We need our own full-motion flight simulator for transport helicopter crews. We train crews under contract, and we build and maintain our trainers ourselves, so our technicians must be able to service it in the hall. It seats two pilots side by side and an instructor, 300 kg in all. Plan on two a year. This is a premium machine: safety and uptime come before price.

The cab has to move at least 300 mm each way fore-and-aft and sideways, 350 mm up and down, and 10° each way in roll, pitch and yaw, each taken on its own. It should heave at 0.5 m/s. Each pilot needs a picture ahead that looks distant, at least 30° by 20°, and a second view down through the chin window. Our image generators drive the 26-inch picture tubes and 12-inch monitors that we stock, so use those. We change flight-control units from below, so keep the space under the cockpit open when the cab is parked. Our interface rack, 460 x 560 x 1,300 mm, must go in and out by the crew door.

The bay is 10 m long and 8 m wide with 7 m clear height. Keep the whole thing under 16 t; the slab can be drilled. The hall gives you 230 V at 32 A, and oil at 207 bar and 450 l/min from the pump room. Parked, the door sill should be no more than 2.1 m up, and the boarding steps must carry a 1,500 N climber to EN 131-7. If someone hits stop, or the power or the oil fails, the cab must stay where it is, and the crew must be able to get out without either.

---

**What has to be moved**

Frames, cab, displays and crew come to about 3,300 kg, an estimate until the first machine is weighed. That is 3,300 × 9.81 = 32.4 kN. Lifting it at 0.5 m/s takes 16 kW. The electrical feed gives 230 × 32 = 7.4 kW, so electric legs are out. The hall's oil does the work, and the electricity is left for displays, controls and cooling.

**Keeping the belly open**

The usual answer is six legs under the cab. A leg with 900 mm of stroke and a lock is 1,680 mm long when closed. Leaning at 60° it stands 1,455 mm high; with joints, a platform and the cab's floor on top, the sill reaches its 2.1 m limit. The legs would also fill the space that the technicians need, and the chin displays hang 620 mm below the cab's pan. Stacked slides and gimbals lose as well, since each stage must carry those above it.

So the cab hangs in front of a steel portal, held by a frame at its back. Six legs lie between tower and frame: two near the top and one keel leg at waist height hold it fore and aft, two carry it, and one holds it sideways. Parked, the cab is at its lowest. It rises 660 mm and moves 370 mm forward to its flying position.

The price is a couple. With the centre of mass taken 1.6 m ahead of the lift joints and the top joints 2.23 m above them, the top pair pulls back with 32.4 × 1.6 / 2.23 = 23 kN. The lift pair pulls with about 35 kN, of which 19 kN is level. The keel leg must push (23 + 19) / 0.95 = 44 kN. The same balance gives 52 kN at the top of the heave.

**Sizing one cylinder for six places**

A servo valve uses about a third of the pressure at full speed, so two thirds of stall is the working force. An 80 mm bore with a 50 mm rod pushes 104 kN at stall and 69 kN working; it pulls 63 and 42 kN. A 63 mm bore would push only 43 kN working, less than the keel leg needs in level flight.

Raising the cab at 0.5 m/s near the top of its travel draws about 370 l/min over all six legs, and their rod bearings take some 30 more, within the hall's 450.

In flight the keel leg reaches 2,537 mm between joints. Even a bare rod of that length buckles only at 90 kN, against 52 kN of load. Its stall push is higher, so there it relies on the barrel's stiffness; I estimate 187 kN for the real leg, to be tested. The sway leg spans up to 2,790 mm. It gets a 420 mm extension of 100 × 10 tube behind its cap, which keeps its rod short. Even as bare rod from joint to joint it would buckle only at 90 × (2,537 / 2,790)² = 74 kN, and its reliefs hold its push to 63 kN.

**Joints and rod bearings**

Each leg end has a universal joint: a steel spider on four taper roller bearings. A fork's pair of the smaller size carries 112 kN static against a 63 kN peak. The keel leg's pair carries 212 kN against 104 kN. Its 35 mm pins see 52 kN at 14 mm: 728 N m over 4,209 mm³ is 173 MPa. The smaller joints' 25 mm pins see more: 31.5 kN at 11 mm over 1,534 mm³ is 226 MPa. Quenched and tempered 42CrMo4 yields at 650 MPa or more, so both hold statically.

The rod runs in a bronze tube with eight oil-fed pockets, so that small reversals do not stick. A length probe sits inside each hollow rod.

**Staying put when something fails**

An abort valve under each servo valve shuts both ports of its leg. Trapped oil alone would seep out past the rod bearings, and through the sway leg the cab would creep sideways. So all six legs also have spring-applied rod locks, each good for 75 kN. That is above the keel leg's 52 kN, and above the 63 kN at which the sway leg's reliefs open. Letting the cab sink by itself would be simpler, but it could land on someone, so after a stop nothing parks it automatically. An attendant who can see the gap lowers it with a held key. The crew can leave by a 4.5 m wire ladder; at full heave the sill is 2.94 m up.

**Tower and floor**

The tower is S355 box section on four pedestals. I estimate up to 40 kN of lift at a rear plinth, which weighs only 17 kN. Ballast alone would add nearly 5 t and break the 16 t limit, so the plinths are dowelled to the slab.

**A picture at a distance**

A tube behind the windscreen would look close. Instead each pilot has a concave mirror of 1,400 mm radius, with a half-silvered plate that puts the tube's face at half that radius. The mirror is 926 × 620 mm. From about 1.5 m it fills 34° × 23°. The chin monitors sit behind collimating lenses in boxes under the nose.

The mirror displays hang on the roof frame, which is bolted to the back frame. That lets the finished cab go on the floor frame before the roof frame closes over it. Both frames are clamped together bare for a trial fit, shimmed by 0 to 6 mm and drilled there, because long weldments will not match by measurement alone.

**How two a year are made**

The structure is sawn tube and laser-cut plate, welded; that needs no dies. Where a hand can meet them, small plates are tumbled, and the rims of large ones are broken by hand. Barrels are honed after their port blocks are shrunk on and welded. Rods are ground tube, chromed. Forks and spiders are milled from 42CrMo4.

The cab's skin is 3 mm aluminium on three ribs. Its curved panels are pressed and the nose is spun. These need forms, which is a real cost at this volume. Bearings, valves, seals, locks, control loaders, optics and seats are bought.

**Hoses, assembly and service**

Two accumulators sit on the rear beam; the one on the pressure line covers peaks. Steel risers climb the inner legs, and hoses loop from there to each valve. A 150 mm trunk brings power and data from the top beam, under the back frame and up through the cab's floor.

Plinths, pedestals and base beams go in first, then the portal, the moving frame with its cab and roof, the legs, the pipes and wiring, and last the stair. The control loaders come in and out through two 620 × 600 mm belly hatches.

Side railings and rear ropes guard the roof deck at 1.11 m, where EN ISO 14122-3 asks for 1.1 m. A single rail or rope halfway up would leave gaps of about 525 mm or more, over the 500 mm allowed, so the railings have two knee rails and the rear has three ropes. The toe plates that the standard also asks for, and a way up to the deck, aren't in the model yet; both must be added.

**Check against the brief**

- Crew of 300 kg: met; the keel leg has 17 kN of working force left at its worst level position.
- Travel: met, ±350 mm surge and sway, ±400 mm heave and ±12° in each rotation. Each holds alone; the controller must forbid the far corners of combined moves.
- Heave at 0.5 m/s: met by calculation.
- Picture of 30° × 20° and chin view: about 34° × 23° ahead; both to be tested from the seats. The stocked 26-inch tubes and 12-inch monitors are used.
- Access from below: met, though floor beams cross the hatches and leave 440 and 480 mm clear, and a cross beam between the hatches hangs 1.01 m above the floor.
- Rack through the door: met; the opening is 620 × 1,700 mm.
- Bay: met. The structure sweeps 8.0 m, or 8.6 m with the rear hose loops, before the supply hoses run on over the floor. It is 7.0 m wide with the stair stowed and 6.42 m high at full heave.
- Mass: met, 13.9 t estimated.
- Supply: met for the cab; the rack's 230 V supply is rated at 6.5 kW, against 7.4 kW. The motion cabinet with its 24 V supply and the blower for the cab's air stand outside this design; whether they fit in the 0.86 kW left has to be worked out.
- Sill: met, 1.88 m.
- Steps: to be tested to EN 131-7; by calculation, 1,500 N in mid-tread gives 39 MPa.
- Hold and escape: all six legs have 75 kN locks, against 52 kN on the keel leg at the top of the heave; both are to be proved on the machine.
- Service in the hall: missed for the roof displays until there is a way up to them.
- Safety and uptime: not shown; the fatigue of pins, tower and moving frame must be calculated before release.
- Price: not costed.

Three more weak spots remain. Parked, the lift arms stand 90 mm above the tie beam, with 30 mm left under their bumpers, so the floor must be closed while the machine runs. A fence must close it, with its gate switch in the stop loop; the held key stands inside, so it must bridge that switch to lift the cab off someone. That need is missed until the fence's line round the stowed stair and the supply hoses is worked out. A valve stuck wide open could put about 120 kN on the smaller bearings, above their static rating of 112 kN; those joints need inspection afterwards, and before release, lower relief settings or larger bearings must bring the load within the rating. The cab's step has a fixed rail 1.1 m high on the latch side but none on the hinge side, which falls short of EN ISO 14122-3. The door sweeps over that side, so the rail there must be set in after the door opens and lifted out before it shuts; its sockets, and a place for it while the door is shut, have still to be worked out.

**A floor without its fence, and a step with an open side**

The fence and the lift-out rail on the step's hinge side aren't in the model below yet. Both hold up its release, and so do the roof deck's toe plates and the way up to it, the overload on the smaller bearings and the fatigue calculation.

design.py (build123d, millimetres) builds the pieces and their assembly, and ends with product, the parts list, where each made piece names the folder of its shop programs. Its other words: bodies: what moves as one, the first standing still; joins: how the copies of a body hold; joints: a tree, each at 0 in the pose drawn; stops: copies that meet at the end of a range; loops: pins that close a linkage; cables: drawn only; order: each copy with the way it comes from, and how far; show: about six seconds of the product at work; stands: false if it is held, hung or bolted down; mounted: what a wall, door or bench holds; carries: the load of its use; yearly: how many are made in a year; spec: the ratings, loads, sizes and flows of such a product; drives: what moves each axis; tools: tool points with their payload. Part 1 of 7:

FILE: design.py
"""Full-motion helicopter flight simulator: a crew cab carried at its back by six hydraulic servo legs from a steel portal tower.

X points to the nose, Y to the cab's left, Z up; the origin is on the floor midway between the front pedestals.
The cab is drawn parked and level: its lift legs hang on their stops, its keel leg stands on its stop, and rod locks keep the top legs on theirs.
"""

import math
from bisect import bisect
from dataclasses import dataclass, replace
from functools import cache

from build123d import *


X, Y, Z = Vector(1, 0, 0), Vector(0, 1, 0), Vector(0, 0, 1)
RIGHT, LEFT = -1, 1  # the sign of y
LOW = (Align.CENTER, Align.CENTER, Align.MIN)
HIGH = (Align.CENTER, Align.CENTER, Align.MAX)

# ---------------------------------------------------------------- threads: major diameter, pitch, tap drill
M3, M4, M5, M6, M8 = (3, 0.5, 2.5), (4, 0.7, 3.3), (5, 0.8, 4.2), (6, 1, 5), (8, 1.25, 6.8)
M10, M12, M16, M20, M24 = (10, 1.5, 8.5), (12, 1.75, 10.2), (16, 2, 14), (20, 2.5, 17.5), (24, 3, 21)
M18_FINE, M20_FINE, M25_FINE, M30_FINE, M35_FINE = (18, 1.5, 16.5), (20, 1.5, 18.5), (25, 1.5, 23.5), (30, 2, 28), (35, 1.5, 33.5)
G14, G12, G34 = (13.157, 1.337, 11.8), (20.955, 1.814, 19), (26.441, 1.814, 24.5)  # ISO 228 pipe threads
CLINCH_M4, CLINCH_M6 = (5.4, 7.9, 2), (8.7, 11, 4)  # a clinch nut's hole, body and height
SPRING_PIN, SPRING_PIN_WALL, SPRING_PIN_CHAMFER, SPRING_PIN_SLOT = (6, 30), 1.2, 1.3, 0.72
PALM, PALM_T, PALM_HOLE, LUG_L, LUG_TUBE, LUG_BORE, LUG_CRIMP = 13, 2, 8.4, 30, 7.5, 5.5, 11  # tube lug for 16 mm2
CLEAR = {3: 3.4, 4: 4.5, 5: 5.5, 6: 6.6, 8: 9, 10: 11, 12: 13.5, 16: 17.5, 20: 22, 24: 26}
EDGE_BREAK, SHORT_CUT = 0.25, 180  # large plates are deburred by hand round their rims, and in windows and slots whose cut is longer than this; small plates are tumbled

# ---------------------------------------------------------------- tower; box sections are (width, height, wall), round ones (diameter, wall)
PLINTH, PLINTH_H = 1200, 520
PEDESTAL_Y, REAR_X = 2780, -2650
SOLE, SOLE_T = 800, 25
ANCHORS, ANCHOR_PAD = (150, 335), (90, 70, 20)  # along and across each side of the sole plate
SPLAY, SPLAY_TOP, SPLAY_FOOT = (100, 100, 5), 135, 300
HEAD_L, HEAD_W, HEAD_H, HEAD_WALL = 530, 400, 210, 10
HEAD_SHIFT, HEAD_Z, HEAD_LIP = 65, 1280, 10  # the head reaches further toward its neighbour on that side
HEAD_FLOOR_T, HEAD_TOP_T = 20, 25
HEAD_WINDOW, HEAD_WINDOW_PITCH = (70, 100, 12), 290
HEAD_TOP = HEAD_Z + HEAD_H + HEAD_TOP_T
BASE_BEAM, BASE_Z = (150, 200, 6), HEAD_Z + HEAD_H / 2
BASE_TOP = BASE_Z + BASE_BEAM[1] / 2
TIE_X, SIDE_BEAM_Y = 80, 2885
KEEL_BOX = (*BASE_BEAM[:2], 10)
BASE_STAY, BASE_STAY_X = (100, 100, 4), (-1950, -560)
FLANGE, FLANGE_T, FLANGE_BOLTS = 320, 20, 260
OUTER_LEG_BOX, OUTER_FOOT, OUTER_TOP = (160, 160, 6), (-170, 2830), (-1080, 2490, 4520)
INNER_LEG_BOX, INNER_FOOT_Y, INNER_TOP = (160, 160, 5), 1830, (-1105, 2280)
BRACE_BOX, BRACE_Z, BRACE_GUSSET, LIFTING_EYE = (140, 140, 5), 4260, (230, 20), 50
CORNER_BOX, CORNER_X, CORNER_Z, CORNER_Y = (250, 450, 12), -1105, 4295, 1950
CORNER_PLATE = (280, 480, 15)
TOP_BEAM_BOX, TOP_BEAM_Z = (200, 250, 6), 4385
CAP_T = 6  # plates that close tube ends

# ---------------------------------------------------------------- legs: joint centres on the tower and on the back frame, for the right side
TOP_JOINTS = ((-740, -2190, 4390), (620, -1200, 4180))
SWAY_JOINTS = ((-740, -1940, 4120), (-400, 200, 4500))
LIFT_JOINTS = ((-700, -2390, 4020), (40, -1430, 2010))
KEEL_JOINTS = ((-1610, 0, 1820), (110, 0, 1870))
FLYING = Vector(370, 0, 660)  # from the parked to the flying position
MOTION_CENTRE = Vector(1100, 0, 2700)
TRAVEL = {"surge": 350, "sway": 350, "heave": 400, "roll": 12, "pitch": 12, "yaw": 12}  # each way from the flying position
HORN, HORN_STAY, HORN_NOSE = (120, 120, 8), (100, 100, 5), 120  # the tripod that holds the sway joint behind the head beam
HORN_BRACE_AT, HORN_STRUT_AT = (200, 930), (130, 300)  # from the joint along the horn, and y at the foot
PAD, PAD_T = 170, 25
STUB, HEAVY_STUB = (100, 100, 8), (120, 120, 10)


@dataclass(frozen=True)
class Cardan:
    """A universal joint: a spider on four taper roller bearings, between two forks."""
    bearing: tuple  # bore, outside, width, the cup's width
    spider: float
    seat: float  # from the centre to a cup
    gap: float  # between a fork's cheeks
    cheek: float
    nose: float  # the cheek's radius
    throat: float
    base: float
    land: float  # where a pin lies in a cheek
    fillet: float  # at the root of its journal

    @property
    def height(self):
        return self.throat + self.base

    @property
    def half(self):
        return self.gap / 2 + self.cheek

    @property
    def shoulder(self):
        return self.seat + self.bearing[2]

    @property
    def cup_seat(self):
        return self.bearing[1] - 0.02  # N7


# universal joints, inside
LIGHT = Cardan((25, 52, 22, 18), spider=95, seat=28, gap=102, cheek=31, nose=40, throat=95, base=25, land=32, fillet=1)  # size 33205: 56 kN static, two to a fork
HEAVY = Cardan((35, 72, 28, 22), spider=125, seat=38, gap=134, cheek=34, nose=44, throat=106, base=32, land=44, fillet=1.5)  # size 33207: 106 kN, for the keel leg
FORK_H, FORK_FILLET, FORK_SCREWS, FORK_THREAD = LIGHT.height, 10.5, (52, 44), 13
SPIDER_CHAMFER, SPIDER_RELIEF, GREASE_WAY = 6, (4, 2.5), 4  # the relief leaves a shoulder so wide behind a cup, and is so deep
PIN_LAND, PIN_NECK, PIN_THREAD, PIN_SOCKET = 17, 3.5, 23, (17, 9)
PIN_FLANGE, PIN_SCREWS, PIN_SHIM = (84, 10), 46, 1  # the keel leg's pins are screwed on over a shim
PIN_NUT = (52, 8)  # DIN 981 KM7

# servo cylinder, inside; z runs from the tower's joint
BORE, ROD_D, ROD_WALL, STROKE, BARREL_D, SUPPLY_BAR = 80, 50, 12, 900, 100, 207
SHORT_STROKE, ROD_LEAD_IN = 820, (3, 30)  # the lift legs' stroke; length and angle of the chamfer that leads a rod into its seal, ISO 5597
BLOCK, BLOCK_L, BLOCK_SCREWS, HEAD_SINK = 130, 180, 96, (26, 16.5)
BLOCK_SEAT, BLOCK_SHRINK, WELD_BEVEL = 99.2, 0.08, 4  # the barrel's ends are ground to this, and the blocks are bored so much smaller
END_PLATE_T, COLLAR_D, COLLAR_T, SPIGOT_L, SPIGOT_PLAY = 35, 99.6, 12, 80, 0.08
PISTON_L, PISTON_PLAY, PISTON_STUD, PISTON_HOLE = 80, 0.3, 54, 13
RING, RING_AT, RING_GROOVE = (3.3, 2.9), (9, 40, 71), (72.6, 3)  # radial wall and width; grooves from the cap side; their root and width
BAND, BANDS_AT, BAND_GROOVE = 14.8, (24.5, 55.5), (77, 15)  # the guide bands, likewise
PISTON_BOSSES, PISTON_RELIEF = (52, 64), 1.5  # it meets its stops on these, so that oil gets under the rest of its faces
STUD_SEAT, STUD_LEAD_IN, PILOT_L, PILOT_PLAY, STUD_NECK = (32, 16), 1.5, 14, 0.05, (24, 27)  # the bore in each end of the rod centres a stud; the neck's end and diameter
STUD_RING, STUD_RING_AT, LOCK_SCREW_AT, LOCK_SCREW_L = (28, 2.5, 28, 3.3), 7, 20.5, 10
MAGNET, MAGNET_SCREWS, MAGNET_SPACER, MAGNET_POCKET = (33, 13.5, 8), 23.8, 5, (44, 19)  # no steel within 5 of it
PROBE_POCKET, PROBE_HEAD, PROBE_ROD = (50, 56), (30, 44), (10, 1020)
PROBE_PORT, PROBE_NECK, PROBE_RING = (19.8, 2.4, 15), (15.7, 3), (15.3, 2.2)  # ISO 6149, M18 x 1.5: the cone's mouth, depth and angle
CABLE_GROOVE, CABLE_GROOVE_DEPTH = 14, 12
NOSE_D, NOSE_L, ROD_PLAY = 70, 38, 0.08
LAND_RELIEF, FEED_BAND, POCKETS_AT, POCKET = (33, 47, 60), (15, 65, 76), (19, 61), (12, 32, 0.8)  # from the bearing tube's inner end
DRAIN_GROOVE, SEAL_GROOVE, WIPER_GROOVE, WIPER_MOUTH = (75, 106, 60), (109, 117, 60), (123, 128, 58), 55
DRAIN_BAND, RELIEF_WAY_R, RELIEF_WAY_D = (100, 106, 68), 31, 6
NOSE_RING, NOSE_RINGS_AT = (66, 2, 66.9, 2.6), (95.5, 110.5)  # each side of the drain
RESTRICTOR = (5, 0.3)  # length and bore: it drops half the supply at 0.4 l/min, so that a pocket's pressure rises as the rod comes near
SPIGOT_RING, SPIGOT_RING_AT, GLAND_RINGS_AT = (72, 4, 73.6, 8.2), 62, (8, 72)  # bore, cord, groove root and width
BACK_UP_T, SCARF = 1.5, (0.3, 45)  # a back-up ring at each flank of these grooves leaves the cord 5.2; the width and angle of its cut
WINDOW_AT, WINDOW_D, FEED_AT = 110, 58, 35  # from the barrel's end
WINDOW_RING, WINDOW_GROOVE = (72, 3), (70, 78, 2.3)  # bore and cord; the groove's diameters and depth: it lies outside the valve's circle of ports
CUSHION = (*((at, 2.5, (0,)) for at in (86, 92, 100, 109, 118)), (131, 7, (-15, 0, 15)))  # place, hole, angles: the big ones shut first, and the small ones brake evenly
VALVE_SCREWS, VALVE_CIRCLE, VALVE_PORT, VALVE_PIN, VALVE_FOOT = (85.7, 73), 50.8, 16, (19.1, 25.4, 8), 42  # ISO 10372-06-05
MANIFOLD, PORT_COVER, GALLERY_Z = (130, 120, 50), (120, 100, 42), 25
ABORT_T, ABORT_COIL = 50, (36, 55)  # the abort valve lies between manifold and servo valve
FEED_PIPE, PIPE_FITTING = (20, 2), (32, 36, 14)  # across flats, length, pipe's depth in it
ROD_FLANGE_D, ROD_FLANGE_T, ROD_SHOWING = 100, 30, 25
LOCK_L, LOCK_PORT = 160, 100  # rod lock: its length, and the place of its release port
EXTENSION_L, EXTENSION_FOOT_T, EXTENSION_HEAD_D = 420, 20, 110  # a stiff tube between the sway leg's cap and its fork: with the lock counted as bare rod, the leg buckles at 175 kN
BARREL_Z = FORK_H + END_PLATE_T
BARREL_L = 2 * SPIGOT_L + PISTON_L + STROKE
HEAD_END = BARREL_Z + BARREL_L
ROD_L = STROKE + SPIGOT_L + COLLAR_T + NOSE_L + ROD_SHOWING
CLOSED = BARREL_Z + SPIGOT_L + PISTON_L + ROD_L + ROD_FLANGE_T + FORK_H
PUSH, PULL = (SUPPLY_BAR / 10 * math.pi / 4 * (BORE**2 - d**2) for d in (0, ROD_D))  # N, at stall
LEG_SPEED = 600

# ---------------------------------------------------------------- back frame and trusses
POST_BOX, POST_Y, KNEE, POST_LEAN, SHIN_LEAN = (200, 160, 8), 1320, (455, 2015), 12, 21
POST_TOP_Z, SHIN_END_Z = 4220, 930
CROSS_BEAM, HEAD_BEAM_Z = (160, 160, 8), 4135
WAIST_BOX, WAIST = (180, 180, 14), (465, 1990)  # the keel leg pushes on its middle
SILL_BOX, SILL_Z = (100, 100, 4), 1040
ARM_BOX, ARM_Z, ARM_END, ARM_EYE = (140, 200, 8), 1675, -30, (45, 330)  # a hole through its sides, and its x
KNEE_WEB, KNEE_WEB_X, KNEE_T = (170, 520), 515, 10
TRUSS_Y, TRUSS_TAPER = 1400, 6  # the side trusses close in toward the nose
SQUARE, CHORD, DEEP, JOIST = (60, 60, 4), (60, 60, 6), (100, 60, 4), (100, 60, 3)
CHORD_Z, KING_X, KING_BOX, KING_FOOT = 1510, 2330, (80, 60, 4), 975
DIAGONAL_Z = (1400, 1165)
OUTRIGGER_RISE, OUTRIGGER_END = 18, 3990
STRUT_BOX, STRUT_X = (70, 60, 8), (2770, 3400)
ROOF_BEAM_BOX, ROOF_Z, ROOF_END = (120, 60, 6), 4220, 3290
STAY_BOX, STAY_Z = (45, 60, 4), (3905, 4030)
STAY_BRACE, STAY_BRACE_AT = (30, 2.5), (2260, 3560)
KNEE_BRACE_AT = (3860, 3020)  # z on the strut, x on the roof beam
SPLICE_BUSH, SPLICE_T, POST_CAP_T = 28, 12, 12  # the roof frame is bolted on through tapped bushes in its tubes
FIN_Z, FIN_END, FIN_BOLTS, FIN_ROWS, CORNER_SCREWS = (3865, 4212), 1165, (45, 120), 60, (42, 72)
SPLICE_SHIM = (115, 36, 3)  # between fin and roof frame: 0 to 6 thick, as the trial fit asks
CHORD_BOLTS, OUTRIGGER_BOLTS_X = (40, 90), (3330, 3410)  # back from the chord's end
CRADLE_END, CRADLE_SLEEVE = (48, 15), (21.3, 4)
BUMPER = (420, 100, 60)  # under the lift arms and behind the shins
DATA_PLATE, DATA_PLATE_Z = (130, 150, 2), 2770
CHEEK_RIB, CHEEK_RIBS_Z, POST_STRAP = 14, (-65, -130), (40, 3)
FLOOR_BEAMS_X, ROOF_JOISTS_X = (1150, 1750, 2330, 2950), (1200, 1640, 2160, 2680, 3120)
BEARER_BOX, BEARER_Y, BEARER_X, SLEEVE = (60, 120, 4), 600, (620, 3250), (21.3, 5)  # the cab's floor joists stand right over the bearers
BACK_BOX, PLAN_BOX = (100, 150, 6), (50, 50, 3)  # the beam between the shins that carries the bearers' ends, and the floor frame's braces
PLAN_BRACES_X, PLAN_BRACE_Y = (1075, 1230, 2250), 660  # where the braces meet the chord, and a cross beam
DECK_X, DECK_T = (1175, 3150), 3
NODE_T, ROOF_CHEEK = 5, ((0, 0), (235, 0), (235, -190), (100, -225), (0, -215))
RAIL_POST, TOP_RAIL, MID_RAIL, REAR_POST = (40, 2), (32, 2), (26.9, 2), (30, 3)
RAIL_Z, MID_RAILS_Z, MID_RAIL_HOLE, RAIL_FOOT_Z, RAIL_END, END_POST_Z = 5315, (4540, 4925), 28, 3960, 2980, 5020
RAIL_POSTS_X, CORNER_POST_X, END_POST_X = (1075, 1620, 2030, 2440, 2850), 865, 3020
REAR_POSTS, REAR_POST_PITCH, REAR_POST_TOP = 8, 310, 5360

# ---------------------------------------------------------------- cab: rows of x, half width, bottom, top, height of the widest line
CAB_ROWS = ((600, 1130, 1590, 3960, 2500), (1300, 1130, 1580, 4050, 2500), (2000, 1100, 1570, 3980, 2500),
            (2500, 1050, 1570, 3860, 2480), (3000, 970, 1590, 3710, 2450), (3500, 840, 1630, 3520, 2400))
CAB_FULLNESS = (4.5, 4)  # above and below the widest line: 2 an ellipse, 6 nearly square
SKIN = 3
CAB_BACK, CAB_SEAM, ROOF_SEAM, ROOT_GAP = 700, 1580, 450, 0.17  # each panel is clamped on the ribs and dressed to its neighbour before it is welded
PAN_T, PAN_Z = 4, CHORD_Z + SQUARE[0] / 2 + BEARER_BOX[1]
CAB_FRONT, FRONT_LEAN = (3190, 2650), 12
DOOR, DOOR_AT, DOOR_GAP = (620, 1700, 110), (1230, 2730), 5
PORTHOLE, PORTHOLE_AT = 76, (1190, 3440)
HINGES_Z, HINGE_OUT, LUG_T, LATCH_AT = (2260, 3190), 34, 10, (975, 2200)
STILES_X, DOOR_FRAME, DOOR_SWITCH_AT, SWITCH_GAP = (1060, 1490), (38, 4), (906, 2500), 7  # behind the door
DOOR_STEP, STEP_Y, STEP_WEB_T = (640, 475, 8), -1390, 10
STEP_RAIL_X, STEP_RAIL_Y, STEP_RAIL_H, STEP_RAIL_R = 850, (-1370, -1240), 1090, 56  # on the latch side, clear of the door's sweep
SIDE_WINDOW = ((2370, 3120), (2610, 3560), (2900, 3520), (3240, 2130), (2640, 2150))
WINDOW_LAP, WINDOW_BOND, WINDOW_T = 30, 0.15, 3
WINDOW_BAR, WINDOW_BARS_Z = 25, (2830, 3390)
JETTISON, JETTISON_AT, SILL_DRAIN, SILL_DRAIN_AT, BELLY_DRAIN_AT = (140, 50, 20), (2410, 2015), 16, (1300, 1835), (2040, 1740)
VENT, VENT_AT, VENT_OUT = (290, 330, 275), (2150, 3300), 1245
WINDSCREEN, WINDSCREEN_AT, CHIN_WINDOW, CHIN_WINDOW_AT = (660, 700, 60), (520, 430), (220, 380, 50), (720, -470)  # from the front's middle
PANE_LAP, PANE_T = 20, 4
NOSE_D_OUT, NOSE_TIP_D, NOSE_KNUCKLE, NOSE_SHOULDER, NOSE_DEPTH, NOSE_Z = 860, 500, 170, 220, 330, 2160
RIB_X, RIB_DEPTH, RIB_T = (850, 1560, 2330), 50, 4
FLOOR_T, FLOOR_HALF, FLOOR_X, FLOOR_JOIST, JOIST_BAR = 10, 960, (706, 1850), (50, 180, 3), (35, 20)
COCKPIT_Z, COCKPIT_HALF, COCKPIT_X, WEBS_X, WEB_T = 2150, 880, (1850, 3130), (1850, 2330, 2800, 3125), 5
PILOT_Y, SEAT_X, SEAT_FEET, SEAT_BASE = 540, 2170, (400, 360), (260, 360)  # each pilot sits behind his own display
PILOT_RISER, INSTRUCTOR_RISER, INSTRUCTOR_AT = 200, 330, (1540, 330)  # the instructor faces left, between his panel and the pilots
CYCLIC_X, PEDALS_X, COLLECTIVE_AT, COLLECTIVE_Y = 2570, 2965, (1990, 2060), 310
LOADER, LOADER_SCREWS, LOADER_HUB, HUB_SCREWS = (120, 200), 96, (60, 28), 28
GIMBAL, GIMBAL_SCREWS, GIMBAL_DROP = (220, 170), 190, 70
RACK, RACK_AT, RACK_FEET = (460, 560, 1300), (985, 620), (520, 400)  # 19 inch
LADDER, LADDER_AT, LADDER_FEET = (130, 420, 320), (785, -650), (90, 464)  # the escape ladder's box, beside the door
CEILING, CEILING_Z = (160, 6), 3989  # the plate between the ribs that carries lamp and smoke detector
LAMP, LAMP_X, DETECTOR, DETECTOR_X = (300, 110, 60), 1370, (100, 50), 1000
TRUNK_D, TRUNK_AT, DUCT_D, DUCT_AT = 150, (1035, 180), 110, (1010, -720)
TRUNK_CLAMP, CLAMP_SCREWS, TRUNK_Y = (220, 6, 60), 180, -450  # flange, its thickness, height
HATCH, HATCHES_X, HATCH_LAP, HATCH_T = (620, 600), (1910, 2750), 30, 3  # under the control loaders
ROOF_INLET_AT, EARTH_AT, PANEL_STAY_Y = (1085, 107), (1290, 700), 250  # x and angle round the cab
WALL_WAY, NOSE_WAY = (620, 3300, 50), (3230, 0, 50)  # cable holes

# ---------------------------------------------------------------- displays; in a case, x runs forward from its back and z up from its middle seam
CASE_W, CASE_D, CASE_H, CASE_DROP, CASE_T = 960, 690, 690, 870, 3  # one for each pilot, who sees 35 x 23 degrees in it
CASE_PEAK, CASE_HOOD, CASE_TAIL = (110, 240, 1240), (-70, 255), 560
CASE_AT, CASE_Y, CASE_TILT = (3100, 3600), WINDSCREEN_AT[0], 9
CASE_FRAME_T, CASE_LIP, CLEAT = 8, 14, (25, 8)
CASE_STRAP, CASE_TRIM, CASE_SEAM, BOOT_T = 20, (655, 45), ((0, -20), (535, -745)), 8  # strips on the sides: along the top, the front edge and the splitter
SHELF_T, SHELF_BOLTS_Y, DISPLAY_BOSS = 8, 440, (40, 25)  # each display has four bolts of its own, in bosses on the last two roof joists
AIR_SLOT, AIR_SLOTS_Z = (8, 300, 3), range(140, 420, 35)  # the cooling air leaves low in the case's back
UNIT, UNIT_BACK, UNIT_FEET = (480, 640, 640), 80, (260, 500)  # the deflection units behind the cases
SPLITTER, SPLITTER_AT = (760, 948, 8), (25, -45)
MIRROR, MIRROR_R, MIRROR_Z, MIRROR_SCREWS = (130, 926, 620), 1400, -340, (700, 460)
TUBE, TUBE_X, TUBE_FLANGE, TUBE_SCREWS = (420, 528, 480), 320, (520, 540, 4), (480, 460)  # face down at z = 0, half the radius from the mirror by the splitter
CHIN_Y, CHIN_W, CHIN_T, CHIN_END_T = 740, 400, 1.5, 3
CHIN_BOX = ((3450, 1670), (3810, 1040), (4050, 1260), (3805, 2000))
CHIN_HOOD = ((3570, 2570), (3745, 2390))
COOLER, COOLER_AT = (760, 560, 470), (2000, -720)

# ---------------------------------------------------------------- stair
STAIR_X, STAIR_W, STAIR_TOP_Y, STEPS, RISE, GOING = 1050, 640, -1560, 8, 210, 124
STRINGER, TREAD, TOP_TREAD, STAIR_TUBE, HANDRAIL = (70, 30, 2), (110, 30, 2), (200, 30, 2), (30, 30, 2), (28, 2)
HANDRAIL_OUT, HANDRAIL_R, STAIR_AWAY = 330, 90, 1000
CASTOR_D, CASTOR_W, CASTOR_H, CASTOR_TRAIL = 100, 32, 128, 36
BASE_RAIL, HANDRAIL_STAY, HANDRAIL_STAY_Z = (30, 60, 3), (20, 20, 2), 1080
STAIR_RAIL_Z = CASTOR_H + BASE_RAIL[1] / 2
STEP_GAP, DOCK_FORK, DOCK_SLOT = 12, (120, 180, 8), (14, 70, 100)  # the stair's lip clears the cab's step, and a fork keys it to the step's web: the slot's width, mouth and depth
DOCK_TAB, DOCK_TAB_Y, DOCK_BUFFER = (95, 46, 10), -1650, (30, 40)  # stowed, this tab meets a buffer on the plinth
DOCK_SWITCH_X, DOCK_BUFFER_X, DOCK_SCREWS = 32, 68, (50, 100)  # out from the plinth, and along it

# ---------------------------------------------------------------- supply and electrics on the tower
HEADER, HEADER_L, HEADER_PORTS, HEADER_AT = 80, 280, (80, 155, 230), 1750  # so far up the inner leg
HEADER_SCREWS, MOUNT_T = (54, (45, 262)), 25  # across it and along it; the pads that headers are screwed to
RISER, RISER_L, RISER_PITCH = (35, 3), 1150, 84
PIPE_CLAMP, PIPE_CLAMP_AXIS, PIPE_CLAMP_SCREWS, PIPE_CLAMPS_AT = (30, 71, 61), 29, 52, (350, 1000)  # DIN 3015-1 group 5: two halves of 29 and a cover of 3; so far below the header
FEED_BORE, FEED_FLANGE, FEED_SCREWS = 30, (80, 73, 16), (58.7, 30.2)  # ISO 6162-1, DN 32
MAIN_BORE, MAIN_FLANGE, MAIN_SCREWS = 50, (134, 114, 38), (96.8, 44.5)  # ISO 6162-2, DN 51
COUPLING_L, COUPLING_DEPTH, UNION_L, FEED_END, MAIN_END = 90, 16, 150, (54, 150), (84, 250)  # a hose end's ferrule and length
SUPPLY_Y, MAIN_HEADER, MAIN_PORTS_Z, FEED_PITCH = 420, (130, 150, 220), 160, 76
ACCUMULATOR, ACCUMULATOR_CLAMPS_AT = (229, 1930), (330, 1580)
BEACON_Z, BEACON, STOP_BOX, STOP_SCREWS = 1930, (84, 170), (68, 53), (40, 54)
KEY_Z, KEY_PAD = 1750, (80, 8)  # the parking key, on the back of the same leg
AMP_BOX, AMP_BOX_T, AMP_BOX_Y = (420, 300, 110), 2, 1250
BOARD, BOARD_T, BOARD_SCREWS, BOARD_X, STANDOFF_H = (170, 110), 1.6, (160, 100), 95, 8
CHANNELS_X, PLUGS_Y = (-20, 20, 60), 41  # on a board
INLET_AT, STOP_LOOP_AT, OUTPUTS_AT, COMMANDS_AT = (-74, -PLUGS_Y), (-61, -PLUGS_Y), (-65, PLUGS_Y - 2), (24, PLUGS_Y - 2)  # the middles of its other sockets
TERMINALS, TERMINALS_AT, TERMINAL_SCREWS = (70, 16, 20), (0, 128), 84  # where the parking key's lead is shared out
HOSE, FEED_HOSE, MAIN_HOSE, JUMPER, JUMPER_R, LEAD, MAINS = 30, 46, 68, 10, 36, 8, 10  # outside diameters, and the jumpers' bend
TIES_AT, TIE_ANGLE = (540, 760), 32  # on each barrel

TOWER_PAINT, CAB_PAINT, CASE_PAINT = "#dcdcd8 paint", "#e8e2e2 paint", "#39435c paint"


# ================================================================ features that many pieces share
def tan(degrees):
    return math.tan(math.radians(degrees))


def heading(degrees):
    """The unit vector that rises by so many degrees from +X toward +Z."""
    return Vector(math.cos(math.radians(degrees)), 0, math.sin(math.radians(degrees)))


def grid(across, along):
    return [(i * across / 2, j * along / 2) for i in (-1, 1) for j in (-1, 1)]


def flipped(v):
    return Vector(v.X, -v.Y, v.Z)


def twin(plane):
    """The place on the cab's other side, for a piece that is symmetric about its own XZ plane."""
    return Plane(flipped(plane.origin), flipped(plane.x_dir), flipped(plane.z_dir))


def turned_over(plane, thickness):
    """The place on the cab's other side for a flat piece."""
    return Plane(flipped(plane.offset(thickness).origin), flipped(plane.x_dir), -flipped(plane.z_dir))


def meet(point, direction, plane):
    return point + direction * ((plane.origin - point).dot(plane.z_dir) / direction.dot(plane.z_dir))


def facing(point, normal):
    return Plane(Vector(point), z_dir=Vector(normal))


@dataclass(frozen=True)
class Hole:
    """A drilled hole from `at` along `way`. With a thread, depth is the full thread's; a blind one is drilled three pitches deeper."""
    at: tuple
    way: Vector
    depth: float
    d: float = 0
    thread: tuple = ()
    blind: bool = False

    @property
    def drill(self):
        return self.thread[2] if self.thread else self.d

    @property
    def drilled(self):
        return self.depth + (3 * self.thread[1] if self.thread and self.blind else 0)

    def listed(self):
        return {"male": False, "d": self.thread[0], "pitch": self.thread[1], "from": Vector(self.at), "to": Vector(self.at) + self.way * self.depth}


def drill(holes):
    for hole in holes:
        with Locations(facing(hole.at, hole.way)):
            Cylinder(hole.drill / 2, hole.drilled, align=LOW, mode=Mode.SUBTRACT)
            if hole.thread:
                Cylinder(hole.thread[0] / 2, hole.depth, align=LOW, mode=Mode.SUBTRACT)
            if hole.blind:
                with Locations((0, 0, hole.drilled)):
                    Cone(hole.drill / 2, 0, hole.drill / 2 / tan(59), align=LOW, mode=Mode.SUBTRACT)


def through(spots, thickness, d=0, thread=()):
    """Holes down through a plate that lies on z = 0."""
    return [Hole((x, y, thickness), -Z, thickness, d, thread) for x, y in spots]


def male(thread, start, end):
    return {"male": True, "d": thread[0], "pitch": thread[1], "from": [0, 0, start], "to": [0, 0, end]}


def tapped(holes):
    return [hole.listed() for hole in holes if hole.thread]


def turn_profile(points):
    """Revolves (radius, z) points about Z in the part that is being built."""
    with BuildSketch(Plane.XZ) as half:
        Polygon(*points, align=None)
    revolve(half.sketch, axis=Axis.Z)


def stepped(*steps):
    """The (radius, z) points of a turned outline. A step is diameter, start, end, and the chamfer at each of the two."""
    points = []
    for d, start, end, first, last in steps:
        points += [(d / 2 - first, start)] * (first > 0) + [(d / 2, start + first), (d / 2, end - last)] + [(d / 2 - last, end)] * (last > 0)
    return points


def groove(start, end, root, outside):
    """Cuts the ring between two diameters from z = start to end."""
    with BuildSketch(Plane.XY.offset(start)) as ring:
        Circle(max(root, outside) / 2)
        Circle(min(root, outside) / 2, mode=Mode.SUBTRACT)
    extrude(ring.sketch, end - start, mode=Mode.SUBTRACT)


def hexagon(flats, start, end, mode=Mode.ADD):
    with BuildSketch(Plane.XY.offset(start)) as outline:
        RegularPolygon(flats / 2, 6, major_radius=False)
    extrude(outline.sketch, end - start, mode=mode)


def plate(outline, thickness, corner=0, windows=(), holes=()):
    """A flat piece on z = 0. outline: (length, width), or its corners; windows: (x, y, diameter) or (x, y, length, width, corner radius)."""
    with BuildPart() as piece:
        with BuildSketch() as blank:
            if isinstance(outline[0], tuple):
                area = sum(a[0] * b[1] - b[0] * a[1] for a, b in zip(outline, (*outline[1:], outline[0])))
                Polygon(*(outline if area > 0 else outline[::-1]), align=None)
            else:
                Rectangle(*outline)
            if corner:
                fillet(blank.vertices(), corner)
            cut_windows(windows)
        extrude(amount=thickness, dir=Z)
        drill(holes)
    return piece.part


def deburred(blank):
    """A flat piece with its cut edges broken on both faces."""
    with BuildPart() as piece:
        add(blank)
        flats = piece.faces().filter_by(Plane.XY).sort_by(Axis.Z)
        chamfer([edge for face in (flats[0], flats[-1]) for wire in face.wires() if wire.length > SHORT_CUT for edge in wire.edges()], EDGE_BREAK)
    return piece.part


def cut_windows(windows, mode=Mode.SUBTRACT):
    for x, y, *size in windows:
        with Locations((x, y)):
            if len(size) == 1:
                Circle(size[0] / 2, mode=mode)
            else:
                RectangleRounded(*size, mode=mode)


def bolt_holes(spots, d):
    return [(x, y, CLEAR[d]) for x, y in spots]


@dataclass(frozen=True)
class Member:
    """A sawn tube along the z of its plane; each end has a mitre (over its width) and a bevel (over its height)."""
    section: tuple
    plane: Plane
    length: float
    start: tuple = (0, 0)
    end: tuple = (0, 0)

    @property
    def axis(self):
        return self.plane.z_dir

    @property
    def tip(self):
        return self.plane.origin + self.axis * self.length

    def at(self, x=None, z=None):
        return meet(self.plane.origin, self.axis, facing((x, 0, 0), X) if z is None else facing((0, 0, z), Z))

    def face(self, toward):
        """The flat side that looks most nearly that way; its x runs along the tube."""
        sides = [(way * sign, size / 2) for way, size in zip((self.plane.x_dir, self.plane.y_dir), self.section) for sign in (1, -1)]
        normal, half = max(sides, key=lambda side: side[0].dot(toward))
        return Plane(self.plane.origin + normal * half, self.axis, normal)

    def mirrored(self):
        return replace(self, plane=twin(self.plane), start=(self.start[0], -self.start[1]), end=(self.end[0], -self.end[1]))


def member(section, a, b, across, start=None, end=None):
    """The tube on the line from a to b with its width toward `across`, sawn to the faces that it butts on, or square at a and b."""
    a, b = Vector(a), Vector(b)
    axis = (b - a).normalized()
    first, last = meet(a, axis, start) if start else a, meet(b, axis, end) if end else b
    plane = Plane(first, (across - axis * across.dot(axis)).normalized(), axis)

    def angles(face):
        return tuple(math.degrees(math.atan(-face.z_dir.dot(way) / face.z_dir.dot(axis))) for way in (plane.x_dir, plane.y_dir)) if face else (0, 0)

    return Member(section, plane, (last - first).length, angles(start), angles(end))


def sawn(tube, holes=()):
    *size, wall = tube.section
    spare = 3 * max(size)
    with BuildPart() as piece:
        with BuildSketch(Plane.XY.offset(-spare)):
            if len(size) == 1:
                Circle(size[0] / 2)
                Circle(size[0] / 2 - wall, mode=Mode.SUBTRACT)
            else:
                RectangleRounded(*size, 2 * wall)
                RectangleRounded(size[0] - 2 * wall, size[1] - 2 * wall, wall, mode=Mode.SUBTRACT)
        extrude(amount=tube.length + 2 * spare)
        split(bisect_by=facing((0, 0, 0), (-tan(tube.start[0]), -tan(tube.start[1]), 1)))
        split(bisect_by=facing((0, 0, tube.length), (tan(tube.end[0]), tan(tube.end[1]), -1)))
        drill(holes)
    return piece.part


def open_ended(tube, *ends, dress=chamfer):
    """A sawn tube with its edges broken at the ends that a hand can meet: 0 is its start, -1 its tip. A mitred end is rounded."""
    with BuildPart() as piece:
        add(tube)
        cuts = piece.faces().sort_by(Axis.Z)
        dress([edge for end in ends for edge in cuts[end].edges()], EDGE_BREAK)
    return piece.part


@dataclass(frozen=True)
class Fold:
    """A strip folded along a path of (x, z), its width centred on y = 0 and its metal on the path's left.
    windows: (number of the flat, distance along it, y, then sizes as for a plate)."""
    path: tuple
    width: float
    thickness: float
    radius: float
    windows: tuple = ()

    @property
    def ways(self):
        return [(Vector(*b) - Vector(*a)).normalized() for a, b in zip(self.path, self.path[1:])]

    @property
    def turns(self):
        return [math.degrees(math.atan2(a.cross(b).Z, a.dot(b))) for a, b in zip(self.ways, self.ways[1:])]

    def flat(self, k):
        """The plane of that flat's outer face: x along the path, z into the metal."""
        way = self.ways[k]
        return Plane((self.path[k][0], 0, self.path[k][1]), (way.X, 0, way.Y), (-way.Y, 0, way.X))


def folded(strip, holes=(), deburr=False):
    lefts = [Z.cross(way) for way in strip.ways]
    steps = [lefts[0], *((a + b) / (1 + a.dot(b)) for a, b in zip(lefts, lefts[1:])), lefts[-1]]
    outer = [Vector(*point) for point in strip.path]
    inner = [point + step * strip.thickness for point, step in zip(outer, steps)]
    with BuildPart() as piece:
        with BuildSketch(Plane.XZ) as edge:
            Polygon(*outer, *inner[::-1], align=None)
            for a, b, turn in zip(outer[1:], inner[1:], strip.turns):
                for corner, outside in ((a, turn > 0), (b, turn < 0)):
                    fillet(edge.vertices().sort_by_distance(corner)[0], strip.radius + strip.thickness * outside)
        extrude(amount=strip.width / 2, both=True)
        if deburr:
            right, across, left = piece.edges().group_by(Axis.Y)
            ends = [across.sort_by_distance((corner.X, 0, corner.Y))[0] for corner in (outer[0], inner[0], outer[-1], inner[-1])]
            chamfer([*right, *left, *ends], EDGE_BREAK)
        for k, *window in strip.windows:
            with BuildSketch(strip.flat(k)):
                cut_windows([window], Mode.ADD)
            extrude(amount=strip.thickness, mode=Mode.SUBTRACT)
        drill(holes)
    return piece.part


@dataclass(frozen=True)
class Bent:
    """A round tube bent through (x, z) points, with one radius."""
    section: tuple
    path: tuple
    radius: float


def bent(tube, holes=()):
    points = [(x, 0, z) for x, z in tube.path]
    with BuildPart() as piece:
        with BuildLine() as middle:
            FilletPolyline(*points, radius=tube.radius)
        with BuildSketch(facing(points[0], Vector(points[1]) - Vector(points[0]))):
            Circle(tube.section[0] / 2)
            Circle(tube.section[0] / 2 - tube.section[1], mode=Mode.SUBTRACT)
        sweep(path=middle.line)
        drill(holes)
    return piece.part


# ================================================================ standard parts
def make_cap_screw(d, length):
    """ISO 4762."""
    head, key = {3: (5.5, 2.5), 4: (7, 3), 5: (8.5, 4), 6: (10, 5), 8: (13, 6), 10: (16, 8), 12: (18, 10), 16: (24, 14), 20: (30, 17)}[d]
    with BuildPart() as screw:
        Cylinder(head / 2, d, align=LOW)
        Cylinder(d / 2, length, align=HIGH)
        hexagon(key, 0.45 * d, d, Mode.SUBTRACT)
    return screw.part


def make_hex_bolt(d, length):
    """ISO 4017."""
    flats, height = {8: (13, 5.3), 10: (16, 6.4), 12: (18, 7.5), 16: (24, 10), 20: (30, 12.5), 24: (36, 15)}[d]
    with BuildPart() as bolt:
        hexagon(flats, 0, height)
        Cylinder(d / 2, length, align=HIGH)
    return bolt.part


def make_set_screw(d):
    """ISO 4026: its socket end lies on z = 0."""
    with BuildPart() as screw:
        turn_profile([(0, -LOCK_SCREW_L), *stepped((d, -LOCK_SCREW_L, 0, 1, 0)), (0, 0)])
        hexagon(d / 2, -3.5, 0, Mode.SUBTRACT)
    return screw.part


def clinch_nut(thread, hole, body, height):
    with BuildPart() as nut:
        turn_profile([(thread[0] / 2, -0.9), (hole / 2, -0.9), (hole / 2, 0), (body / 2, 0), (body / 2, height), (thread[0] / 2, height)])
    return nut.part


def make_hatch_nut():
    return clinch_nut(M6, *CLINCH_M6)


def make_lid_nut():
    return clinch_nut(M4, *CLINCH_M4)


def make_spring_pin():
    """ISO 8752: one end lies on z = 0."""
    d, length = SPRING_PIN
    with BuildPart() as pin:
        with Locations((0, 0, -length / 2)):
            Cylinder(d / 2, length)
            chamfer(pin.edges().filter_by(GeomType.CIRCLE), SPRING_PIN_CHAMFER, SPRING_PIN_WALL / 2)
            Cylinder(d / 2 - SPRING_PIN_WALL, length, mode=Mode.SUBTRACT)
        with Locations((0, -d / 2, -length / 2)):
            Box(SPRING_PIN_SLOT, d, length, mode=Mode.SUBTRACT)
    return pin.part


LUG_END = LUG_L - PALM / 2


def make_earth_lug():
    """A tube pressed flat at one end; its wire leaves along +x."""
    tube = Plane((LUG_END - LUG_CRIMP, 0, LUG_TUBE / 2), Y, X)
    with BuildPart() as lug:
        with BuildSketch():
            Circle(PALM / 2)
            with Locations((PALM / 4, 0)):
                Rectangle(PALM / 2 + 0.2, PALM)
            Circle(PALM_HOLE / 2, mode=Mode.SUBTRACT)
        extrude(amount=PALM_T)
        with BuildSketch(Plane((PALM / 2, 0, PALM_T / 2), Y, X)):
            RectangleRounded(PALM, PALM_T, 0.2 * PALM_T)
        with BuildSketch(tube):
            RectangleRounded(LUG_TUBE, LUG_TUBE, LUG_TUBE / 2 - 0.02)
        loft()
        with BuildSketch(tube):
            Circle(LUG_TUBE / 2)
        extrude(amount=LUG_CRIMP)
        with BuildSketch(tube):
            Circle(LUG_BORE / 2)
        extrude(amount=LUG_CRIMP, mode=Mode.SUBTRACT)
        with Locations((tube.origin.X + 1.3, 0, LUG_TUBE)):  # to see that the wire is home
            Cylinder(0.8, LUG_TUBE, mode=Mode.SUBTRACT)
    return lug.part


def grommet(hole, bore, wall):
    """The panel's outer face lies on z = 0."""
    rim = hole / 2 + 2.5
    with BuildPart() as ring:
        turn_profile([(bore / 2, 2), (rim, 2), (rim, 0), (hole / 2, 0), (hole / 2, -wall), (rim, -wall), (rim, -wall - 2), (bore / 2, -wall - 2)])
    return ring.part


def thin_nut(thread, flats, height):
    with BuildPart() as nut:
        hexagon(flats, 0, height)
        Cylinder(thread[0] / 2, height, align=LOW, mode=Mode.SUBTRACT)
    return nut.part


def o_ring(bore, cord):
    with BuildPart() as ring:
        Torus((bore + cord) / 2, cord / 2)
    return ring.part


def stud_fitting(thread, stud, flats, length, sleeve, passage):
    """A male stud with a sealing face, a hexagon, and the nut or ferrule behind it."""
    with BuildPart() as fitting:
        Cylinder(thread[0] / 2, stud, align=HIGH)
        hexagon(flats, 0, 0.4 * flats)
        Cylinder(sleeve / 2, length, align=LOW)
        Cylinder(passage / 2, 2 * (length + stud), mode=Mode.SUBTRACT)
    return fitting.part


# ================================================================ tower
SOLE_TOP = PLINTH_H + SOLE_T
HEAD_UNDER = HEAD_Z - HEAD_FLOOR_T
ANCHOR_SPOTS = grid(2 * ANCHORS[0], 2 * ANCHORS[1]) + grid(2 * ANCHORS[1], 2 * ANCHORS[0])
DOCK = Plane((PLINTH / 2, DOCK_TAB_Y - STAIR_AWAY - DOCK_BUFFER[1], STAIR_RAIL_Z), X, Y)
PLINTH_SOCKETS = [Hole((x, y, PLINTH_H), -Z, 70, thread=M24) for x, y in ANCHOR_SPOTS] + [Hole(tuple(DOCK.origin + Y * (PEDESTAL_Y - back)), -X, 30, thread=M8) for back in DOCK_SCREWS]
FLANGE_SPOTS = grid(FLANGE_BOLTS, FLANGE_BOLTS)
SEAT_HOLES = through(FLANGE_SPOTS, FLANGE_T, thread=M20)
HEAD_PLATE = (HEAD_L + 2 * HEAD_LIP, HEAD_W + 2 * HEAD_LIP)
HEAD_TOP_HOLES = through([(x + OUTER_FOOT[0] + HEAD_SHIFT, y + PEDESTAL_Y - OUTER_FOOT[1]) for x, y in FLANGE_SPOTS], HEAD_TOP_T, thread=M20)
PAD_HOLES = through(grid(*FORK_SCREWS), PAD_T, thread=M12)


def level(z):
    return facing((0, 0, z), Z)


def upright(y):
    return facing((0, y, 0), Y)


CORNER_SPLAY = member(SPLAY, (SPLAY_FOOT, SPLAY_FOOT, SOLE_TOP), (SPLAY_TOP, SPLAY_TOP, HEAD_UNDER), X, level(SOLE_TOP), level(HEAD_UNDER))
MIDDLE_SPLAY = member(SPLAY, (SPLAY_FOOT, 0, SOLE_TOP), (SPLAY_TOP, 0, HEAD_UNDER), X, level(SOLE_TOP), level(HEAD_UNDER))
TIE_END = PEDESTAL_Y - HEAD_W / 2
TIE_BEAM = member(BASE_BEAM, (TIE_X, -TIE_END, BASE_Z), (TIE_X, TIE_END, BASE_Z), X)
REAR_BEAM = member(BASE_BEAM, (REAR_X - TIE_X, -TIE_END, BASE_Z), (REAR_X - TIE_X, TIE_END, BASE_Z), X)
SIDE_BEAM = member(BASE_BEAM, (REAR_X + HEAD_SHIFT + HEAD_L / 2, -SIDE_BEAM_Y, BASE_Z), (-HEAD_SHIFT - HEAD_L / 2, -SIDE_BEAM_Y, BASE_Z), Y)
KEEL_BEAM = member(KEEL_BOX, (REAR_X, 0, BASE_Z), (0, 0, BASE_Z), Y, REAR_BEAM.face(X), TIE_BEAM.face(-X))
BASE_DIAGONAL = member(BASE_STAY, (BASE_STAY_X[0], 0, BASE_Z), (BASE_STAY_X[1], -SIDE_BEAM_Y, BASE_Z), X, KEEL_BEAM.face(-Y), SIDE_BEAM.face(Y))

FOOT_Z = HEAD_TOP + FLANGE_T
OUTER_LEG = member(OUTER_LEG_BOX, (OUTER_FOOT[0], -OUTER_FOOT[1], FOOT_Z), flipped(Vector(OUTER_TOP)), X, level(FOOT_Z))
BRACE_SEAT = Plane(meet(OUTER_LEG.at(z=BRACE_Z), OUTER_LEG.plane.x_dir, OUTER_LEG.face(-X)), OUTER_LEG.axis, OUTER_LEG.face(-X).z_dir)
REAR_BRACE = member(BRACE_BOX, (REAR_X - OUTER_FOOT[0], -OUTER_FOOT[1], FOOT_Z), BRACE_SEAT.origin, X, level(FOOT_Z), BRACE_SEAT)
CORNER_SEAT = Plane(meet(Vector(CORNER_X, 0, CORNER_Z), Y, OUTER_LEG.face(Y)), X, OUTER_LEG.face(Y).z_dir)
CORNER = member(CORNER_BOX, CORNER_SEAT.origin, (CORNER_X, -CORNER_Y, CORNER_Z), X, CORNER_SEAT.offset(CORNER_PLATE[2]))
TOP_BEAM = member(TOP_BEAM_BOX, (CORNER_X, CORNER_PLATE[2] - CORNER_Y, TOP_BEAM_Z), (CORNER_X, CORNER_Y - CORNER_PLATE[2], TOP_BEAM_Z), X)
INNER_FOOT = Vector(TIE_X, -INNER_FOOT_Y, BASE_TOP + 2 * FLANGE_T)
INNER_LEG = member(INNER_LEG_BOX, INNER_FOOT, (INNER_TOP[0], -INNER_TOP[1], CORNER_Z - CORNER_BOX[1] / 2), X, level(INNER_FOOT.Z), CORNER.face(-Z))


def make_plinth():
    with BuildPart() as plinth:
        Box(PLINTH, PLINTH, PLINTH_H, align=LOW)
        chamfer(plinth.edges().group_by(Axis.Z)[-1], 12)
        drill(PLINTH_SOCKETS)
    return plinth.part


def make_sole_plate():
    return deburred(plate((SOLE, SOLE), SOLE_T, 20, bolt_holes(ANCHOR_SPOTS, 24)))


def make_anchor_pad():
    return plate(ANCHOR_PAD[:2], ANCHOR_PAD[2], 5, bolt_holes([(0, 0)], 24))


def make_corner_splay():
    return sawn(CORNER_SPLAY)


def make_middle_splay():
    return sawn(MIDDLE_SPLAY)


def make_head_floor():
    return deburred(plate(HEAD_PLATE, HEAD_FLOOR_T, 10))


def make_head_side():
    return deburred(plate((HEAD_L, HEAD_H), HEAD_WALL, windows=[(k * HEAD_WINDOW_PITCH / 2, 0, *HEAD_WINDOW) for k in (-1, 1)]))


def make_head_end():
    return deburred(plate((HEAD_W - 2 * HEAD_WALL, HEAD_H), HEAD_WALL))


def make_head_top():
    return deburred(plate(HEAD_PLATE, HEAD_TOP_T, 10, holes=HEAD_TOP_HOLES))


def make_tie_beam():
    return sawn(TIE_BEAM)


def make_side_beam():
    return sawn(SIDE_BEAM)


def make_keel_beam():
    return sawn(KEEL_BEAM)


def make_base_diagonal():
    return sawn(BASE_DIAGONAL)


def make_seat_plate():
    return deburred(plate((FLANGE, FLANGE), FLANGE_T, 20, holes=SEAT_HOLES))


def make_foot_plate():
    return deburred(plate((FLANGE, FLANGE), FLANGE_T, 20, bolt_holes(FLANGE_SPOTS, 20) + [(0, 0, 30)]))


def make_right_outer_leg():
    return open_ended(sawn(OUTER_LEG), -1)


def make_left_outer_leg():
    return open_ended(sawn(OUTER_LEG.mirrored()), -1)


def make_right_inner_leg():
    return sawn(INNER_LEG)


def make_left_inner_leg():
    return sawn(INNER_LEG.mirrored())


def make_right_rear_brace():
    return sawn(REAR_BRACE)


def make_left_rear_brace():
    return sawn(REAR_BRACE.mirrored())


GUSSET_CORNER = meet(BRACE_SEAT.origin, OUTER_LEG.axis, REAR_BRACE.face(-X))
GUSSET_PLANE = Plane(GUSSET_CORNER, BRACE_SEAT.z_dir, BRACE_SEAT.z_dir.cross(OUTER_LEG.axis))  # x out of the leg, y up it


def make_brace_gusset():
    reach, height = BRACE_GUSSET[0], (OUTER_LEG.tip - GUSSET_CORNER).dot(OUTER_LEG.axis)
    drop = reach * REAR_BRACE.axis.dot(GUSSET_PLANE.y_dir) / REAR_BRACE.axis.dot(GUSSET_PLANE.x_dir)
    return deburred(plate(((0, 0), (reach, drop), (reach - 70, height), (0, height)), BRACE_GUSSET[1], 15, [(90, height - 75, LIFTING_EYE)]))


CLAMP_SPOTS, TRUNK_EARTH = grid(CLAMP_SCREWS, CLAMP_SCREWS), (-40, 130)
TRUNK_BRACKET = (TRUNK_CLAMP[0] + 10, 300, 10)
TRUNK_BRACKET_HOLES = through([*CLAMP_SPOTS, TRUNK_EARTH], TRUNK_BRACKET[2], thread=M8)


def make_trunk_bracket():
    return deburred(plate(TRUNK_BRACKET[:2], TRUNK_BRACKET[2], 10, [(0, 0, TRUNK_D + 20)], TRUNK_BRACKET_HOLES))


def make_trunk_clamp():
    flange, thickness, height = TRUNK_CLAMP
    with BuildPart() as clamp:
        Box(flange, flange, thickness, align=LOW)
        Cylinder(TRUNK_D / 2 + 15, height, align=LOW)
        Cylinder(TRUNK_D / 2, height, align=LOW, mode=Mode.SUBTRACT)
        drill(through(CLAMP_SPOTS, thickness, CLEAR[8]))
    return clamp.part


def tube_cap(section):
    """A plate on a tube's end, set in by half a wall for the weld."""
    return plate((section[0] - section[2], section[1] - section[2]), CAP_T, 1.5 * section[2])


def make_leg_cap():
    return tube_cap(OUTER_LEG_BOX)

def make_corner_plate():
    return deburred(plate(CORNER_PLATE[:2], CORNER_PLATE[2], 25, [(0, 0, 30)]))


def make_corner_box():
    return sawn(CORNER)


def make_top_beam():
    return sawn(TOP_BEAM)


# ================================================================ back frame and trusses
KNEE_POINT = Vector(KNEE[0], -POST_Y, KNEE[1])
POST_UP, SHIN_DOWN = heading(90 - POST_LEAN), heading(SHIN_LEAN - 90)
KNEE_JOINT = facing(KNEE_POINT, POST_UP - SHIN_DOWN)
POST = member(POST_BOX, KNEE_POINT, meet(KNEE_POINT, POST_UP, level(POST_TOP_Z)), X, KNEE_JOINT, level(POST_TOP_Z))
SHIN = member(POST_BOX, KNEE_POINT, meet(KNEE_POINT, SHIN_DOWN, level(SHIN_END_Z)), X, KNEE_JOINT)
SWITCH_SCREWS = 26
SWITCH_SPOTS = [(k * SWITCH_SCREWS / 2, 0) for k in (-1, 1)]


def across(section, point, width_toward, face):
    """A cross member through that point, between a face on the right and its twin on the left."""
    return member(section, point, flipped(point), width_toward, face, twin(face))


HEAD_BEAM = across(CROSS_BEAM, POST.at(z=HEAD_BEAM_Z), POST.plane.x_dir, POST.face(Y))
WAIST_BEAM = across(WAIST_BOX, Vector(WAIST[0], -POST_Y, WAIST[1]), X, POST.face(Y))
SILL_BEAM = across(SILL_BOX, SHIN.at(z=SILL_Z), SHIN.plane.x_dir, POST.face(Y))
LIFT_ARM = member(ARM_BOX, SHIN.at(z=ARM_Z), (ARM_END, -POST_Y, ARM_Z), Y, SHIN.face(-X))

TRUSS = Plane((0, -TRUSS_Y, 0), (1, tan(TRUSS_TAPER), 0), (tan(TRUSS_TAPER), -1, 0))  # the right truss: x forward, y up, z outward


def truss(x, z, out=0):
    return Vector(x, x * tan(TRUSS_TAPER) - TRUSS_Y, z) + TRUSS.z_dir * out


def truss_member(section, a, b, start=None, end=None, out=0):
    """A tube in the right truss between two (x, z), with its width in the truss's plane."""
    a, b = truss(*a, out), truss(*b, out)
    return member(section, a, b, TRUSS.z_dir.cross(b - a), start, end)


def on_truss(x, z, out):
    return Plane(truss(x, z, out), TRUSS.x_dir, TRUSS.z_dir)


def xz(point):
    return point.X, point.Z


ROOF_BEAM_Z = ROOF_Z - ROOF_BEAM_BOX[0] / 2
ROOF_BEAM = truss_member(ROOF_BEAM_BOX, (0, ROOF_BEAM_Z), (ROOF_END, ROOF_BEAM_Z), POST.face(X))
CHORD_LINE = truss_member(SQUARE, (0, CHORD_Z), (KING_X, CHORD_Z))
KING_POST = truss_member(KING_BOX, (KING_X, KING_FOOT), (KING_X, CHORD_Z), end=CHORD_LINE.face(-Z))
LOWER_CHORD = truss_member(DEEP, (0, SILL_Z), (KING_X, SILL_Z), SHIN.face(X), KING_POST.face(-X))
DIAGONAL = truss_member(DEEP, (SHIN.at(z=DIAGONAL_Z[0]).X, DIAGONAL_Z[0]), (KING_X, DIAGONAL_Z[1]), SHIN.face(X), KING_POST.face(-X))
CHIN_POINTS = [Vector(x, 0, z) for x, z in CHIN_BOX]
CHIN_REAR, CHIN_FRONT = (CHIN_POINTS[1] - CHIN_POINTS[0]).normalized(), (CHIN_POINTS[2] - CHIN_POINTS[3]).normalized()
CRADLE_BAR = (50, 50, 3)
CRADLE_REAR = CHIN_POINTS[0] + CHIN_REAR * 490 + Y.cross(CHIN_REAR) * CRADLE_BAR[0] / 2  # the two bars that the chin displays lie between
CRADLE_FRONT = CHIN_POINTS[3] + CHIN_FRONT * 490 - Y.cross(CHIN_FRONT) * CRADLE_BAR[0] / 2
NOSE_POST = truss_member(SQUARE, xz(CRADLE_FRONT - CHIN_FRONT * 95), xz(CRADLE_FRONT + CHIN_FRONT * 95))
OUTRIGGER = truss_member(SQUARE, (KING_X, SILL_Z), (OUTRIGGER_END, SILL_Z + (OUTRIGGER_END - KING_X) * tan(OUTRIGGER_RISE)), KING_POST.face(X), NOSE_POST.face(-X))
HANGER = truss_member(SQUARE, xz(CRADLE_REAR - CHIN_REAR * 300), xz(CRADLE_REAR + CHIN_REAR * 50), OUTRIGGER.face(-Z))
CHIN_STAY = truss_member((40, 50, 3), xz(CRADLE_REAR), xz(CRADLE_FRONT + CHIN_FRONT * 72), HANGER.face(X), NOSE_POST.face(-X))
STRUT = truss_member(STRUT_BOX, xz(OUTRIGGER.at(x=STRUT_X[1])), (STRUT_X[0], ROOF_BEAM_Z), OUTRIGGER.face(Z), ROOF_BEAM.face(-Z))
UPPER_CHORD = truss_member(CHORD, (0, CHORD_Z), (KING_X, CHORD_Z), SHIN.face(X), STRUT.face(-X))
ROOF_STAY = truss_member(STAY_BOX, (POST.at(z=STAY_Z[0]).X, STAY_Z[0]), (STRUT_X[0], STAY_Z[1]), POST.face(X), STRUT.face(-X))
ROOF_BRACE = truss_member(STAY_BRACE, xz(ROOF_STAY.at(x=STAY_BRACE_AT[0])), xz(STRUT.at(z=STAY_BRACE_AT[1])), ROOF_STAY.face(-Z), STRUT.face(-X))
KNEE_BRACE = truss_member(STAY_BRACE, xz(STRUT.at(z=KNEE_BRACE_AT[0])), (KNEE_BRACE_AT[1], ROOF_BEAM_Z), STRUT.face(X), ROOF_BEAM.face(-Z))
TRUSS_INSIDE = TRUSS.offset(-SQUARE[1] / 2)
FLOOR_BEAMS = [across(SQUARE, truss(x, CHORD_Z), X, TRUSS_INSIDE) for x in FLOOR_BEAMS_X]
KING_BEAM = across(SQUARE, truss(KING_X, SILL_Z), X, TRUSS_INSIDE)
BACK_BEAM = across(BACK_BOX, SHIN.at(z=CHORD_Z + (SQUARE[0] - BACK_BOX[1]) / 2), X, POST.face(Y))
PLAN_BRACES = [member(PLAN_BOX, truss(x, CHORD_Z, -SQUARE[1] / 2), meet(Vector(0, -PLAN_BRACE_Y, CHORD_Z), X, face), X, TRUSS_INSIDE, face)
               for x, face in zip(PLAN_BRACES_X, (BACK_BEAM.face(X), FLOOR_BEAMS[1].face(-X), FLOOR_BEAMS[1].face(X)))]
ROOF_JOISTS = [across((JOIST[1], JOIST[0], JOIST[2]), truss(x, ROOF_Z - JOIST[0] / 2), X, TRUSS_INSIDE) for x in ROOF_JOISTS_X]
REAR_CRADLE = across(CRADLE_BAR, truss(*xz(CRADLE_REAR)), CHIN_REAR, TRUSS_INSIDE.offset(-CRADLE_END[1]))
FRONT_CRADLE = across(CRADLE_BAR, truss(*xz(CRADLE_FRONT)), CHIN_FRONT, TRUSS_INSIDE.offset(-CRADLE_END[1]))
CRADLE_SEATS = [Plane(meet(bar.plane.origin, Y, TRUSS_INSIDE.offset(-CRADLE_END[1] / 2)), post.axis, TRUSS.z_dir).offset(CRADLE_END[1] / 2)
                for bar, post in ((REAR_CRADLE, HANGER), (FRONT_CRADLE, NOSE_POST))]  # on the truss's inner face
CRADLE_END_HOLE, CRADLE_TUBE = through([(0, 0)], CRADLE_END[1], thread=M12), Member(CRADLE_SLEEVE, Plane.XY, SQUARE[1])


def truss_holes(tube, points, d=SPLICE_BUSH):
    """Through a tube, square to the truss, for the bushes that are welded into it."""
    return [Hole((spot.X, SQUARE[1] / 2, spot.Z), -Y, SQUARE[1], math.ceil(2 * d) / 2) for spot in map(tube.plane.to_local_coords, points)]


def spots_on(plane, points):
    return [tuple(plane.to_local_coords(point))[:2] for point in points]


BEAM_BUSHES = [ROOF_BEAM.plane.from_local_coords((k * FIN_ROWS / 2, 0, z)) for z in FIN_BOLTS for k in (-1, 1)]
STAY_BUSHES = [ROOF_STAY.plane.offset(z).origin for z in FIN_BOLTS]
CHORD_BUSHES, OUTRIGGER_BUSHES = [UPPER_CHORD.tip - UPPER_CHORD.axis * back for back in CHORD_BOLTS], [OUTRIGGER.at(x=x) for x in OUTRIGGER_BOLTS_X]
ROOF_BEAM_HOLES, ROOF_STAY_HOLES = truss_holes(ROOF_BEAM, BEAM_BUSHES), truss_holes(ROOF_STAY, STAY_BUSHES)
UPPER_CHORD_HOLES, OUTRIGGER_HOLES = truss_holes(UPPER_CHORD, CHORD_BUSHES), truss_holes(OUTRIGGER, OUTRIGGER_BUSHES)
HANGER_HOLES, NOSE_POST_HOLES = (truss_holes(tube, [seat.origin], CRADLE_SLEEVE[0]) for tube, seat in zip((HANGER, NOSE_POST), CRADLE_SEATS))
BUSH_HOLE = [Hole((0, 0, SQUARE[1] / 2), -Z, 32, thread=M16, blind=True)]
FIN, STRUT_FOOT = TRUSS_INSIDE.offset(-SPLICE_T - SPLICE_SHIM[2]), on_truss(STRUT.at(z=CHORD_Z).X, CHORD_Z, SQUARE[1] / 2)
